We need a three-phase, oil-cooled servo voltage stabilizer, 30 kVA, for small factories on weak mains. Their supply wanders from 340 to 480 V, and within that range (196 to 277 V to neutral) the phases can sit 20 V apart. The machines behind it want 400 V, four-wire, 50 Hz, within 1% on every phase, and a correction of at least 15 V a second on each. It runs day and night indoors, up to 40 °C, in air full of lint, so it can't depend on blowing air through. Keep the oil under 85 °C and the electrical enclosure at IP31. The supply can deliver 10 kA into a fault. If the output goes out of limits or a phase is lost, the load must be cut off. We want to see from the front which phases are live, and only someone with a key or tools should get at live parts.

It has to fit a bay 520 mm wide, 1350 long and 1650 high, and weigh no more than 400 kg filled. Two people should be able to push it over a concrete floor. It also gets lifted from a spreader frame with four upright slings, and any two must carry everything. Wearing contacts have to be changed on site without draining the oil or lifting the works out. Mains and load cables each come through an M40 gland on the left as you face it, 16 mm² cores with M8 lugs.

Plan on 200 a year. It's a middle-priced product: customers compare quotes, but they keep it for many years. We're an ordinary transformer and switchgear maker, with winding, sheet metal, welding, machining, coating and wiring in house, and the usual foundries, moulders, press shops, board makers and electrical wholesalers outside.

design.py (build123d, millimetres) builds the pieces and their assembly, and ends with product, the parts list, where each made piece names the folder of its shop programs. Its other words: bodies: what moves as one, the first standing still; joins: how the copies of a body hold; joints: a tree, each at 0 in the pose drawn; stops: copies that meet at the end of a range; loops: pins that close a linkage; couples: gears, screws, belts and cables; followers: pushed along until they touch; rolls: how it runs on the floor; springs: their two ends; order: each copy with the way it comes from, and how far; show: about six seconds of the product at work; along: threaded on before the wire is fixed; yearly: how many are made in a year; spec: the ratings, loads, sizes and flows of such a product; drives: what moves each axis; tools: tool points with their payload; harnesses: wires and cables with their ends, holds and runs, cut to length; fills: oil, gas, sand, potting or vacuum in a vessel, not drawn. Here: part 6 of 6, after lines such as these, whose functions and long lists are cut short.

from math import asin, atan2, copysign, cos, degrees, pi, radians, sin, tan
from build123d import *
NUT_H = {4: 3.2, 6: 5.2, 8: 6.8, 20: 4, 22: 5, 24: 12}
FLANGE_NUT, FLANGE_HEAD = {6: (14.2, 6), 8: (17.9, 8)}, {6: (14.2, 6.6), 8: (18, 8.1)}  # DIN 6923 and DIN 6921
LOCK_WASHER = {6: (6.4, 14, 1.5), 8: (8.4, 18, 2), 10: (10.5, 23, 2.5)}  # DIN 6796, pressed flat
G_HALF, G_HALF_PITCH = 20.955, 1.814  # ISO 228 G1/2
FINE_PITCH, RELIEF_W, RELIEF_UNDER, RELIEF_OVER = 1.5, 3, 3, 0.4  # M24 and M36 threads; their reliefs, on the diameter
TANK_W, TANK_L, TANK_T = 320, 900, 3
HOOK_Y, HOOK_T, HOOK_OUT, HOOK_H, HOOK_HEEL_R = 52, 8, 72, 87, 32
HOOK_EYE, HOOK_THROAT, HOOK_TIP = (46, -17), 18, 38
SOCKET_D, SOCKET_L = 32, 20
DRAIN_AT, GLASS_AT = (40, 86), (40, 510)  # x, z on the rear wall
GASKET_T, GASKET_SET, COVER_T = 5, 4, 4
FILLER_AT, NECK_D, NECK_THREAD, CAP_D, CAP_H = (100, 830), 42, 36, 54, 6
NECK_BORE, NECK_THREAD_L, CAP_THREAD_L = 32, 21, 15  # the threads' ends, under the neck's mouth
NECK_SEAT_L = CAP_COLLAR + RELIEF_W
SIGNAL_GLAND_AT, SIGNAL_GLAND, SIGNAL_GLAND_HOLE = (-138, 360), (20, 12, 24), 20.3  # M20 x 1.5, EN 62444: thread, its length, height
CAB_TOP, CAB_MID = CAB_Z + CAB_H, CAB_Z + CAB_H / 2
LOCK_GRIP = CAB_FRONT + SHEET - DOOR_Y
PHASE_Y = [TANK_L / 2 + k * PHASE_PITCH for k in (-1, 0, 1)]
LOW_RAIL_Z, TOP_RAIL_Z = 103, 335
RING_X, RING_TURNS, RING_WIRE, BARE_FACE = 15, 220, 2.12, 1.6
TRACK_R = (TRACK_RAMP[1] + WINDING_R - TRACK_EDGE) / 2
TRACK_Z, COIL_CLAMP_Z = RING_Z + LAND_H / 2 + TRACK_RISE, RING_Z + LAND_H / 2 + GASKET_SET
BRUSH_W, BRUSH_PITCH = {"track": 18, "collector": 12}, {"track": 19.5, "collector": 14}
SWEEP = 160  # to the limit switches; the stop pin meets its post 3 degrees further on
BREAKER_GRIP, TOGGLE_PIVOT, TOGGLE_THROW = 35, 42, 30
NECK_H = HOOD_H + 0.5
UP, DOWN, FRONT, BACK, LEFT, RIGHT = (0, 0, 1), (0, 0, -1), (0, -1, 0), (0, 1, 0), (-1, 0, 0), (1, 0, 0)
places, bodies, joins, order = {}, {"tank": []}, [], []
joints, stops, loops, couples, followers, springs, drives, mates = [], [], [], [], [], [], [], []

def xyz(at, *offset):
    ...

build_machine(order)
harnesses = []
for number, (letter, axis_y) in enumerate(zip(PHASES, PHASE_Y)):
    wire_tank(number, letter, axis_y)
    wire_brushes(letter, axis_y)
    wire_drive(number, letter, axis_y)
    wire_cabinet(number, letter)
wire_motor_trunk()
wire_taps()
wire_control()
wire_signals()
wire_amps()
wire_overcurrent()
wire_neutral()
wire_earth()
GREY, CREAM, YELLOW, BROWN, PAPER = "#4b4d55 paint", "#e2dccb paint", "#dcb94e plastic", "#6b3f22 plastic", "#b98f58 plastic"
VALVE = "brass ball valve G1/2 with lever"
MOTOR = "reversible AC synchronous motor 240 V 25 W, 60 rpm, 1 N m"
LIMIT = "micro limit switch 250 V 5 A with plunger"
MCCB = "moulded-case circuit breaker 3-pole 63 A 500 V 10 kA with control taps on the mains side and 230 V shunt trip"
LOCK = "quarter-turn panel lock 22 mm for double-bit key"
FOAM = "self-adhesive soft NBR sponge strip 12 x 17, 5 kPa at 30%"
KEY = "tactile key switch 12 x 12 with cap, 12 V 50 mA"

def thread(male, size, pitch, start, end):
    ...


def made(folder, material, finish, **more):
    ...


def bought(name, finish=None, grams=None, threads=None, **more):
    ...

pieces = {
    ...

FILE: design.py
    "Drain lever": bought(VALVE, "red paint", 50),
    "Drain plug": bought("hexagon head plug G1/2", "brass", 45, [thread(True, G_HALF, G_HALF_PITCH, 0, -10)]),
    "Breather": bought("silica gel breather 100 g with G1/2 banjo", "aluminium", 320, [thread(True, G_HALF, G_HALF_PITCH, 0, -12)]),
    "Relief valve": bought("pressure relief valve G1/2, opens at 0.1 bar", "brass", 120, [thread(True, G_HALF, G_HALF_PITCH, 0, -12)]),
    "Lower rail": made("lower_rail", "mild steel S235", "steel"),
    "Upper rail": made("upper_rail", "mild steel S235", "steel"),
    "Frame post": made("frame_post", "mild steel S235", "steel"),
    "Frame bearer": made("frame_bearer", "mild steel S235", "steel"),
    "Frame tie": made("frame_tie", "mild steel S235", "steel"),
    "Lead cleat": made("lead_cleat", "phenolic laminate", BROWN),
    "Lead post": made("lead_post", "phenolic laminate", BROWN),
    "E core": made("e_core", "grain-oriented electrical steel", "dark grey steel"),
    "Core yoke": made("core_yoke", "grain-oriented electrical steel", "dark grey steel"),
    "Core clamp": made("core_clamp", "mild steel S235", "steel"),
    "Clamp pad": made("clamp_pad", "pressboard", PAPER),
    "Tie sleeve": made("tie_sleeve", "insulation winding", PAPER),
    "Insulating washer": bought("insulating washer 10.5 x 22 x 2, G10", "#b5b98a plastic", 1.1, material="G10 laminate"),
    "Coil former": made("coil_former", "insulation winding", PAPER),
    "Coil cheek": made("coil_cheek", "pressboard", PAPER),
    "Primary winding": made("primary_winding", "copper winding", "copper"),
    "Coil barrier": made("coil_barrier", "insulation winding", PAPER),
    "Series winding": made("series_winding", "copper winding", "copper"),
    "Coil terminal board": made("coil_terminal_board", "phenolic laminate", BROWN),
    "Regulator base": made("regulator_base", "mild steel S235", "zinc steel"),
    "Centre post": made("centre_post", "free-cutting steel 11SMnPb30", "steel"),
    "Post bush": made("post_bush", "phosphor bronze", "bronze"),
    "Coil seat": made("coil_seat", "phenolic laminate", BROWN),
    "Coil clamp": made("coil_clamp", "phenolic laminate", BROWN),
    "Ring pad": made("ring_pad", "rubber NBR", "black rubber"),
    "Ring core": made("ring_core", "grain-oriented electrical steel", "dark grey steel"),
    "End form": made("end_form", "PBT-GF30 V0", "black plastic"),
    "Ring winding": made("ring_winding", "copper winding", "copper"),
    "Ring terminal board": made("ring_terminal_board", "phenolic laminate", BROWN),
    "Brush current transformer": bought("potted oil-proof current transformer 20 A to 10 mA, window 13, with PTFE cable", "black plastic", 25),
    "Collector ring": made("collector_ring", "brass C260", "brass"),
    "Brush spindle": made("brush_spindle", "steel C45", "steel"),
    "Drive pin": made("drive_pin", "steel C45", "steel"),
    "Arm hub": made("arm_hub", "phenolic laminate", BROWN),
    "Brush arm": made("brush_arm", "brass C260", "brass"),
    "Track brush holder": made("track_brush_holder", "brass C360", "brass"),
    "Brush holder": made("brush_holder", "brass C360", "brass"),
    "Track brush cap": made("track_brush_cap", "brass C260", "brass"),
    "Brush cap": made("brush_cap", "brass C260", "brass"),
    "Brush": made("brush", "graphite", "graphite"),
    "Outer brush": made("outer_brush", "graphite", "graphite"),
    "Collector brush": made("collector_brush", "graphite", "graphite"),
    "Brush spring": made("brush_spring", "spring steel", "steel"),
    "Spindle clip": bought("DIN6799 9"),
    "Cross pin": bought("ISO2338 4x28"),
    "Cover gasket": made("cover_gasket", "rubber NBR", "black rubber"),
    "Gasket stop": made("gasket_stop", "mild steel S235", "zinc steel"),
    "Tank cover": made("tank_cover", "mild steel S235", GREY),
    "Hanger": made("hanger", "mild steel S235", GREY),
    "Cover lug": made("cover_lug", "mild steel S235", GREY),
    "Vent stack": made("vent_stack", "mild steel S235", GREY),
    "Vent lid": made("vent_lid", "mild steel S235", GREY),
    "Signal gland": bought("brass cable gland M20x1.5 with NBR insert for three cables", "brass", 40, [thread(True, 20, 1.5, 0, -SIGNAL_GLAND[1])]),
    "Gland nut M20": bought("brass lock nut M20x1.5", "brass", 6, [thread(False, 20, 1.5, 0, NUT_H[20])]),
    "Hatch": made("hatch", "mild steel S235", GREY),
    "Hatch gasket": made("hatch_gasket", "rubber NBR", "black rubber"),
    "Riser": made("riser", "mild steel S235", GREY),
    "Riser top": made("riser_top", "mild steel S235", GREY),
    "Hood ledge": made("hood_ledge", "steel DC01", GREY),
    "Hood seal": bought(FOAM, "#b9b2a2 rubber", 7, material="foam"),
    "Cable bar": made("cable_bar", "mild steel S235", GREY),
    "Cover earth boss": made("earth_boss", "mild steel S235", GREY),
    "Filler neck": made("filler_neck", "mild steel S235", GREY, threads=[thread(False, NECK_THREAD, FINE_PITCH, NECK_H - NECK_SEAT_L, NECK_H - NECK_THREAD_L + RELIEF_W)]),
    "Filler cap": made("filler_cap", "aluminium 6061-T6", "#7d8288 paint", threads=[thread(True, NECK_THREAD, FINE_PITCH, -NECK_SEAT_L, -CAP_THREAD_L)]),
    "Cap seal": bought("ORING 33x2", material="rubber NBR"),
    "Feed-through gasket": made("feed_through_gasket", "rubber NBR", "black rubber"),
    "Feed-through board": made("feed_through_board", "phenolic laminate", BROWN),
    "Feed-through stud": made("feed_through_stud", "brass C360", "brass"),
    "Stud seal": bought("ORING 8x2", material="rubber NBR"),
    "Gland seal": bought("ORING 30x2", material="rubber NBR"),
    "Shaft gland": made("shaft_gland", "brass C360", "brass"),
    "Lip seal": bought("radial shaft seal 12x22x7 NBR", "black rubber", 4, material="rubber NBR"),
    "Gland bush": bought("oil-filled sintered bronze bush 12x16x20", "bronze", 12, material="sintered bronze"),
    "Plate bush": bought("oil-filled sintered bronze flanged bush 12x18x8", "bronze", 11, material="sintered bronze"),
    "Thrust washer": bought("acetal thrust washer 12x30x1.5", "white plastic", 1.3, material="acetal (POM)"),
    "Drive shaft": made("drive_shaft", "steel C45", "steel"),
    "Coupling": made("coupling", "phenolic laminate", BROWN),
    "Gear wheel": made("gear_wheel", "steel C45", "blackened steel"),
    "Pinion": made("pinion", "steel C45", "blackened steel"),
    "Stop pin": bought("ISO2338 6x20"),
    "Stop post": made("stop_post", "free-cutting steel 11SMnPb30", "zinc steel"),
    "Motor pillar": made("motor_pillar", "free-cutting steel 11SMnPb30", "zinc steel"),
    "Motor plate": made("motor_plate", "mild steel S235", "zinc steel"),
    "Motor case": bought(MOTOR, "black paint", 1700),

    "Motor shaft": bought(MOTOR, "steel", 40),
    "Limit cam": made("limit_cam", "acetal (POM)", "white plastic"),
    "Limit switch": bought(LIMIT, "black plastic", 6),
    "Limit plunger": bought(LIMIT, "red plastic", 0.2),
    "Motor capacitor": bought("motor run capacitor 1.5 uF 500 V", "black plastic", 25),
    "Terminal strip": bought("terminal strip 4-way 10 A 400 V", "white plastic", 15),
    "Tie mount": bought("self-adhesive cable tie mount 25 x 25", "white plastic", 1.5, material="PA6"),
    "Hood": made("hood", "steel DC01", CREAM),
    "Hood end": made("hood_end", "steel DC01", CREAM),
    "Cabinet shell": made("cabinet_shell", "steel DC01", CREAM),
    "Left side": made("left_side", "steel DC01", CREAM),
    "Right side": made("right_side", "steel DC01", CREAM),
    "Hinge lug": made("hinge_lug", "mild steel S235", CREAM),
    "Hinge pin": bought("ISO2338 4x28"),
    "Gland plate": made("gland_plate", "steel DC01", CREAM),
    "Blind grommet": bought("blind grommet M40", "black rubber", 6, material="rubber NBR"),
    "Cable grommet": bought("open grommet for 25 hole, bore 21", "black rubber", 3, material="rubber NBR"),
    "Plate boss": made("plate_boss", "mild steel S235", CREAM),
    "Earth boss": made("earth_boss", "mild steel S235", CREAM),
    "Upper plate": made("upper_plate", "galvanised steel DX51D", "zinc steel"),
    "Lower plate": made("lower_plate", "galvanised steel DX51D", "zinc steel"),
    "Breaker bridge": made("breaker_bridge", "galvanised steel DX51D", "zinc steel"),
    "Loom arm": made("loom_arm", "galvanised steel DX51D", "zinc steel"),
    "Control card": made("control_card", "FR4", "green plastic"),
    "Guard pillar": made("motor_pillar", "free-cutting steel 11SMnPb30", "zinc steel"),
    "Card guard": made("card_guard", "PC V0", "clear"),
    "Breaker": bought(MCCB, "black plastic", 780),
    "Breaker toggle": bought(MCCB, "#55565c plastic", 10),
    "Overcurrent relay": bought("three-phase and neutral overcurrent relay for 2000:1 current transformers, supply 100 to 400 V, volt-free trip contact 5 A", "grey plastic", 180),
    "Contactor": bought("contactor 3-pole 65 A 415 V with control taps, coil 230 V", "grey plastic", 860),
    "Sensing transformer": bought("sensing transformer 400 V to 12 V, 3 VA", "#c9a53a paint", 190),
    "Supply transformer": bought("control transformer 300 V to 12-0-12 V, 10 VA with thermal fuse", "#c9a53a paint", 300),
    "Wire duct": bought("slotted wiring duct 30 x 40, PVC", "grey plastic", 58),
    "Duct cover": bought("cover for wiring duct 30, PVC", "grey plastic", 20, material="PVC"),
    "DIN rail": bought("DIN rail 35 x 7.5 slotted", "zinc steel", 48),
    "Fuse holder": bought("finger-safe DIN fuse holder with fuse 10x38 2 A 500 V 10 kA", "white plastic", 60, material="PA6"),
    "Fuse terminal": bought("DIN fuse terminal block with fuse 6.3x32 0.5 A 500 V", "grey plastic", 22, material="PA6"),
    "Terminal block": bought("DIN terminal block 4 mm2 32 A 800 V", "grey plastic", 9, material="PA6"),
    "Neutral block": bought("DIN terminal block 4 mm2 32 A 800 V, blue", "#2f62b8 plastic", 9, material="PA6"),
    "Neutral jumper": bought("plug-in bridge 6-pole 32 A for terminal blocks", "red plastic", 6, material="brass C260"),
    "End stop": bought("DIN rail end clamp 8 wide", "grey plastic", 9, material="PA6"),
    "Current transformer": bought("current transformer 60 A to 30 mA, window 15", "black plastic", 70),
    "Board pillar": made("board_pillar", "free-cutting steel 11SMnPb30", "zinc steel"),
    "Power terminal board": made("power_terminal_board", "phenolic laminate", BROWN),
    "Terminal shroud": made("terminal_shroud", "PC V0", "clear"),
    "Neutral link": made("neutral_link", "copper ETP", "tin"),
    "Earth bar": made("earth_bar", "copper ETP", "tin"),
    "Door": made("door", "steel DC01", CREAM),
    "Hinge knuckle": made("hinge_knuckle", "mild steel S235", CREAM),
    "Door stiffener": made("door_stiffener", "steel DC01", CREAM),
    "Door stay": made("door_stay", "mild steel S235", "zinc steel"),
    "Stay lug": made("stay_lug", "mild steel S235", CREAM),
    "Stay bush": made("stay_bush", "brass C360", "brass"),
    "Friction washer": bought("NYLON M10"),
    "Wave washer": bought("DIN137 M10"),
    "Door seal": bought(FOAM, "#b9b2a2 rubber", 62, material="foam"),
    "Lock housing": bought(LOCK, YELLOW, 12, [thread(True, 22, 1.5, 0, -LOCK_GRIP)]),
    "Lock spindle": bought(LOCK, "brass", 24, [thread(False, 5, 0.8, -LOCK_GRIP - 2.8, -LOCK_GRIP + 9)]),
    "Lock cam": bought("flat cam 25 for quarter-turn lock", "zinc steel", 12),
    "Lock nut": bought("lock nut M22x1.5", "zinc steel", 10, [thread(False, 22, 1.5, 0, NUT_H[22])]),
    "Red lamp": bought("LED pilot lamp 22 mm 277 V 1 W red", "#b3141f plastic", 18, [thread(True, 22, 1.5, 0, -20)]),
    "Yellow lamp": bought("LED pilot lamp 22 mm 277 V 1 W yellow", "#e6c531 plastic", 18, [thread(True, 22, 1.5, 0, -20)]),
    "Blue lamp": bought("LED pilot lamp 22 mm 277 V 1 W blue", "#1c3f96 plastic", 18, [thread(True, 22, 1.5, 0, -20)]),
    "Lamp nut": bought("ring nut M22x1.5 of pilot lamp", "black plastic", 2, [thread(False, 22, 1.5, 0, 8)]),
    "Legend plate": made("legend_plate", "acrylic", "#3a3526 plastic"),
    "Warning label": bought("self-adhesive warning label 100 x 30, live parts with breaker off", "#e6c531 plastic", 2, material="PVC"),
    "Display plate": made("display_plate", "steel DC01", CREAM),
    "Display bezel": made("display_bezel", "acrylic", "#14162b plastic"),
    "Keypad overlay": made("keypad_overlay", "PC", "#4f6c9c plastic"),
    "Display board": made("display_board", "FR4", "green plastic"),
    "Display": bought("graphic LCD module 128 x 64, 5 V 0.3 W", "#666a70 plastic", 22),
    "Status LED": bought("red LED 5 mm 2 V 10 mA on spacer", "red plastic", 0.5),
    "Key switch": bought(KEY, "black plastic", 1),
    "Key button": bought(KEY, "#7f9cc0 plastic", 1),
    "Bolt M8x30": bought("ISO4017 M8x30"),
    "Flange bolt M8x30": bought("serrated flange bolt DIN 6921 M8x30", "zinc steel", 21, [thread(True, 8, 1.25, 0, -30)]),
    "Flange bolt M8x16": bought("serrated flange bolt DIN 6921 M8x16", "zinc steel", 16, [thread(True, 8, 1.25, 0, -16)]),
    "Flange bolt M8x20": bought("flange bolt DIN 6921 M8x20", "zinc steel", 18, [thread(True, 8, 1.25, 0, -20)]),
    "Hanger bolt M8x20": bought("serrated flange bolt DIN 6921 M8x20", "zinc steel", 18, [thread(True, 8, 1.25, 0, -20)]),
    "Flange bolt M8x12": bought("serrated flange bolt DIN 6921 M8x12", "zinc steel", 15, [thread(True, 8, 1.25, 0, -12)]),
    "Flange bolt M6x12": bought("flange bolt DIN 6921 M6x12", "zinc steel", 8, [thread(True, 6, 1, 0, -12)]),
    "Flange bolt M6x16": bought("serrated flange bolt DIN 6921 M6x16", "zinc steel", 9, [thread(True, 6, 1, 0, -16)]),
    "Tie bolt M8x100": bought("flange bolt DIN 6921 M8x100", "zinc steel", 46, [thread(True, 8, 1.25, -78, -100)]),
    "Bolt M6x12": bought("hexagon bolt M6x12 with captive conical lock washer", "zinc steel", 6, [thread(True, 6, 1, -LOCK_WASHER[6][2], -12)]),
    "Bolt M8x16": bought("hexagon bolt M8x16 with captive conical lock washer", "zinc steel", 14, [thread(True, 8, 1.25, -LOCK_WASHER[8][2], -16)]),
    "Bolt M6x20": bought("ISO4017 M6x20"),
    "Terminal screw M6x25": bought("brass flange bolt DIN 6921 M6x25", "brass", 11, [thread(True, 6, 1, 0, -25)]),
    "Power stud M8x40": bought("ISO4017 M8x40", "brass"),
    "Screw M3x6": bought("ISO7045 M3x6"),
    "Screw M3x10": bought("ISO7045 M3x10"),
    "Screw M3x25": bought("ISO7045 M3x25"),
    "Screw M4x6": bought("ISO7045 M4x6"),
    "Screw M4x8": bought("ISO7045 M4x8"),
    "Screw M4x10": bought("ISO7045 M4x10"),
    "Screw M4x12": bought("ISO7045 M4x12"),
    "Screw M4x16": bought("ISO7045 M4x16"),
    "Screw M4x40": bought("ISO7045 M4x40"),
    "Screw M5x8": bought("ISO7045 M5x8"),
    "Screw M5x12": bought("ISO7045 M5x12"),
    "Set screw M4x12": bought("ISO4026 M4x12"),
    "Set screw M5x8": bought("ISO4026 M5x8"),
    "Set screw M6x10": bought("ISO4026 M6x10"),
    "Set screw M6x30": bought("ISO4026 M6x30"),
    "Nut M4": bought("ISO4032 M4"),
    "Flange nut M6": bought("flange nut DIN 6923 M6", "zinc steel", 3.3, [thread(False, 6, 1, 0, FLANGE_NUT[6][1])]),
    "Lock nut M6": bought("ISO7040 M6"),
    "Flange nut M8": bought("serrated flange nut DIN 6923 M8", "zinc steel", 7, [thread(False, 8, 1.25, 0, FLANGE_NUT[8][1])]),
    "Bolt M10x20": bought("hexagon bolt M10x20 with captive conical lock washer", "zinc steel", 28, [thread(True, 10, 1.5, -LOCK_WASHER[10][2], -20)]),
    "Combi nut M6": bought("hexagon nut M6 with captive conical washer", "zinc steel", 3.9, [thread(False, 6, 1, 0, LOCK_WASHER[6][2] + NUT_H[6])]),
    "Combi nut M8": bought("hexagon nut M8 with captive conical washer", "zinc steel", 8.3, [thread(False, 8, 1.25, 0, LOCK_WASHER[8][2] + NUT_H[8])]),
    "Brass flange nut M6": bought("brass flange nut DIN 6923 M6", "brass", 3.5, [thread(False, 6, 1, 0, FLANGE_NUT[6][1])]),
    "Brass flange nut M8": bought("brass flange nut DIN 6923 M8", "brass", 8, [thread(False, 8, 1.25, 0, FLANGE_NUT[8][1])]),
    "Thin nut M24": bought("ISO4035 M24x1.5"),
    "Washer M16": bought("ISO7089 M16"),
    "Brass washer M8": bought("ISO7089 M8", "brass"),
    "Collar stud M6x16": bought("weld stud with collar 12 x 4, thread M6 16 long", "steel", 6.5, [thread(True, 6, 1, GASKET_SET, GASKET_SET + 16)], material="mild steel S235"),
    "Collar stud M6x20": bought("weld stud with collar 12 x 4, thread M6 20 long", "steel", 7, [thread(True, 6, 1, GASKET_SET, GASKET_SET + 20)], material="mild steel S235"),
    "Weld stud M6x10": bought("weld stud ISO 13918 M6x10", "steel", 2, [thread(True, 6, 1, 0, 10)], material="mild steel S235"),
    "Weld nut M8": bought("weld nut DIN 929 M8", "steel", 6, [thread(False, 8, 1.25, 0, 6.5)], material="mild steel S235"),
    "Clinch nut M4": bought("CLINCH M4"),
    "Clinch nut M5": bought("CLINCH M5"),
    "Standoff M3x12": bought("STANDOFF M3x12"),
}

product = {
    "name": "Servo voltage stabilizer, 30 kVA, three-phase, oil-cooled",
    "yearly": 200,
    "pieces": pieces,
    "bodies": bodies,
    "joins": joins,
    "joints": joints,
    "stops": stops,
    "loops": loops,
    "couples": couples,
    "followers": followers,
    "springs": springs,
    "drives": drives,
    "tools": [{"on": f"Brush-{k + 1}", "at": [RING_X + TRACK_R - BRUSH_PITCH["track"] / 2, y, TOP_RAIL_Z + TRACK_Z], "payload_kg": 0} for k, y in enumerate(PHASE_Y)],
    "rolls": {"along": [0, 1, 0], "wheels": [[name, names[0]] for name, names in bodies.items() if name.endswith("wheel")]},
    "fills": [{"in": "Tank floor-1", "of": "mineral oil", "litres": 101}],  # to the middle of the sight glass, 68 over the tracks
    "harnesses": harnesses,
    "order": order,
    "show": [
        {"move": {"roll": 200}, "seconds": 0.8},
        {"move": {"arm R": SWEEP, "arm Y": -SWEEP, "arm B": 100}, "seconds": 1.8},
        {"move": {"arm R": -20, "arm Y": 20, "arm B": -80}, "seconds": 2},
        {"move": {"breaker": TOGGLE_THROW}, "seconds": 0.3},
        {"move": {"upper lock": 90, "lower lock": 90}, "seconds": 0.5},
        {"move": {"door": 100}, "seconds": 1.5},
    ],
    "spec": {
        "size": [1200, TANK_W + 2 * HOOK_OUT, CAB_TOP],
        "grams": 340000,
        "volts": 400, "amps": 43.3, "hz": 50, "ka": 10, "bil_kv": 4, "watts_lost": 600, "cooling": "ONAN", "ip": "IP31",
        "mates": mates,
        "loads": [{"on": "Lifting hook-1", "newtons": 1750, "way": list(UP),  # two of the four slings carry all
                   "at": xyz(places["Lifting hook"][0], HOOK_EYE[0], 0, HOOK_EYE[1] + HOOK_THROAT / 2)}],
        "flows": [{"of": "mineral oil", "bar": 0.05, "in": [DRAIN_AT[0], TANK_L + 3, DRAIN_AT[1]], "out": [DRAIN_AT[0], TANK_L + SOCKET_L + 40, DRAIN_AT[1]],
                   "open": {"drain": 90}, "shut": {"drain": 0}, "bore": 10}],
    },
}
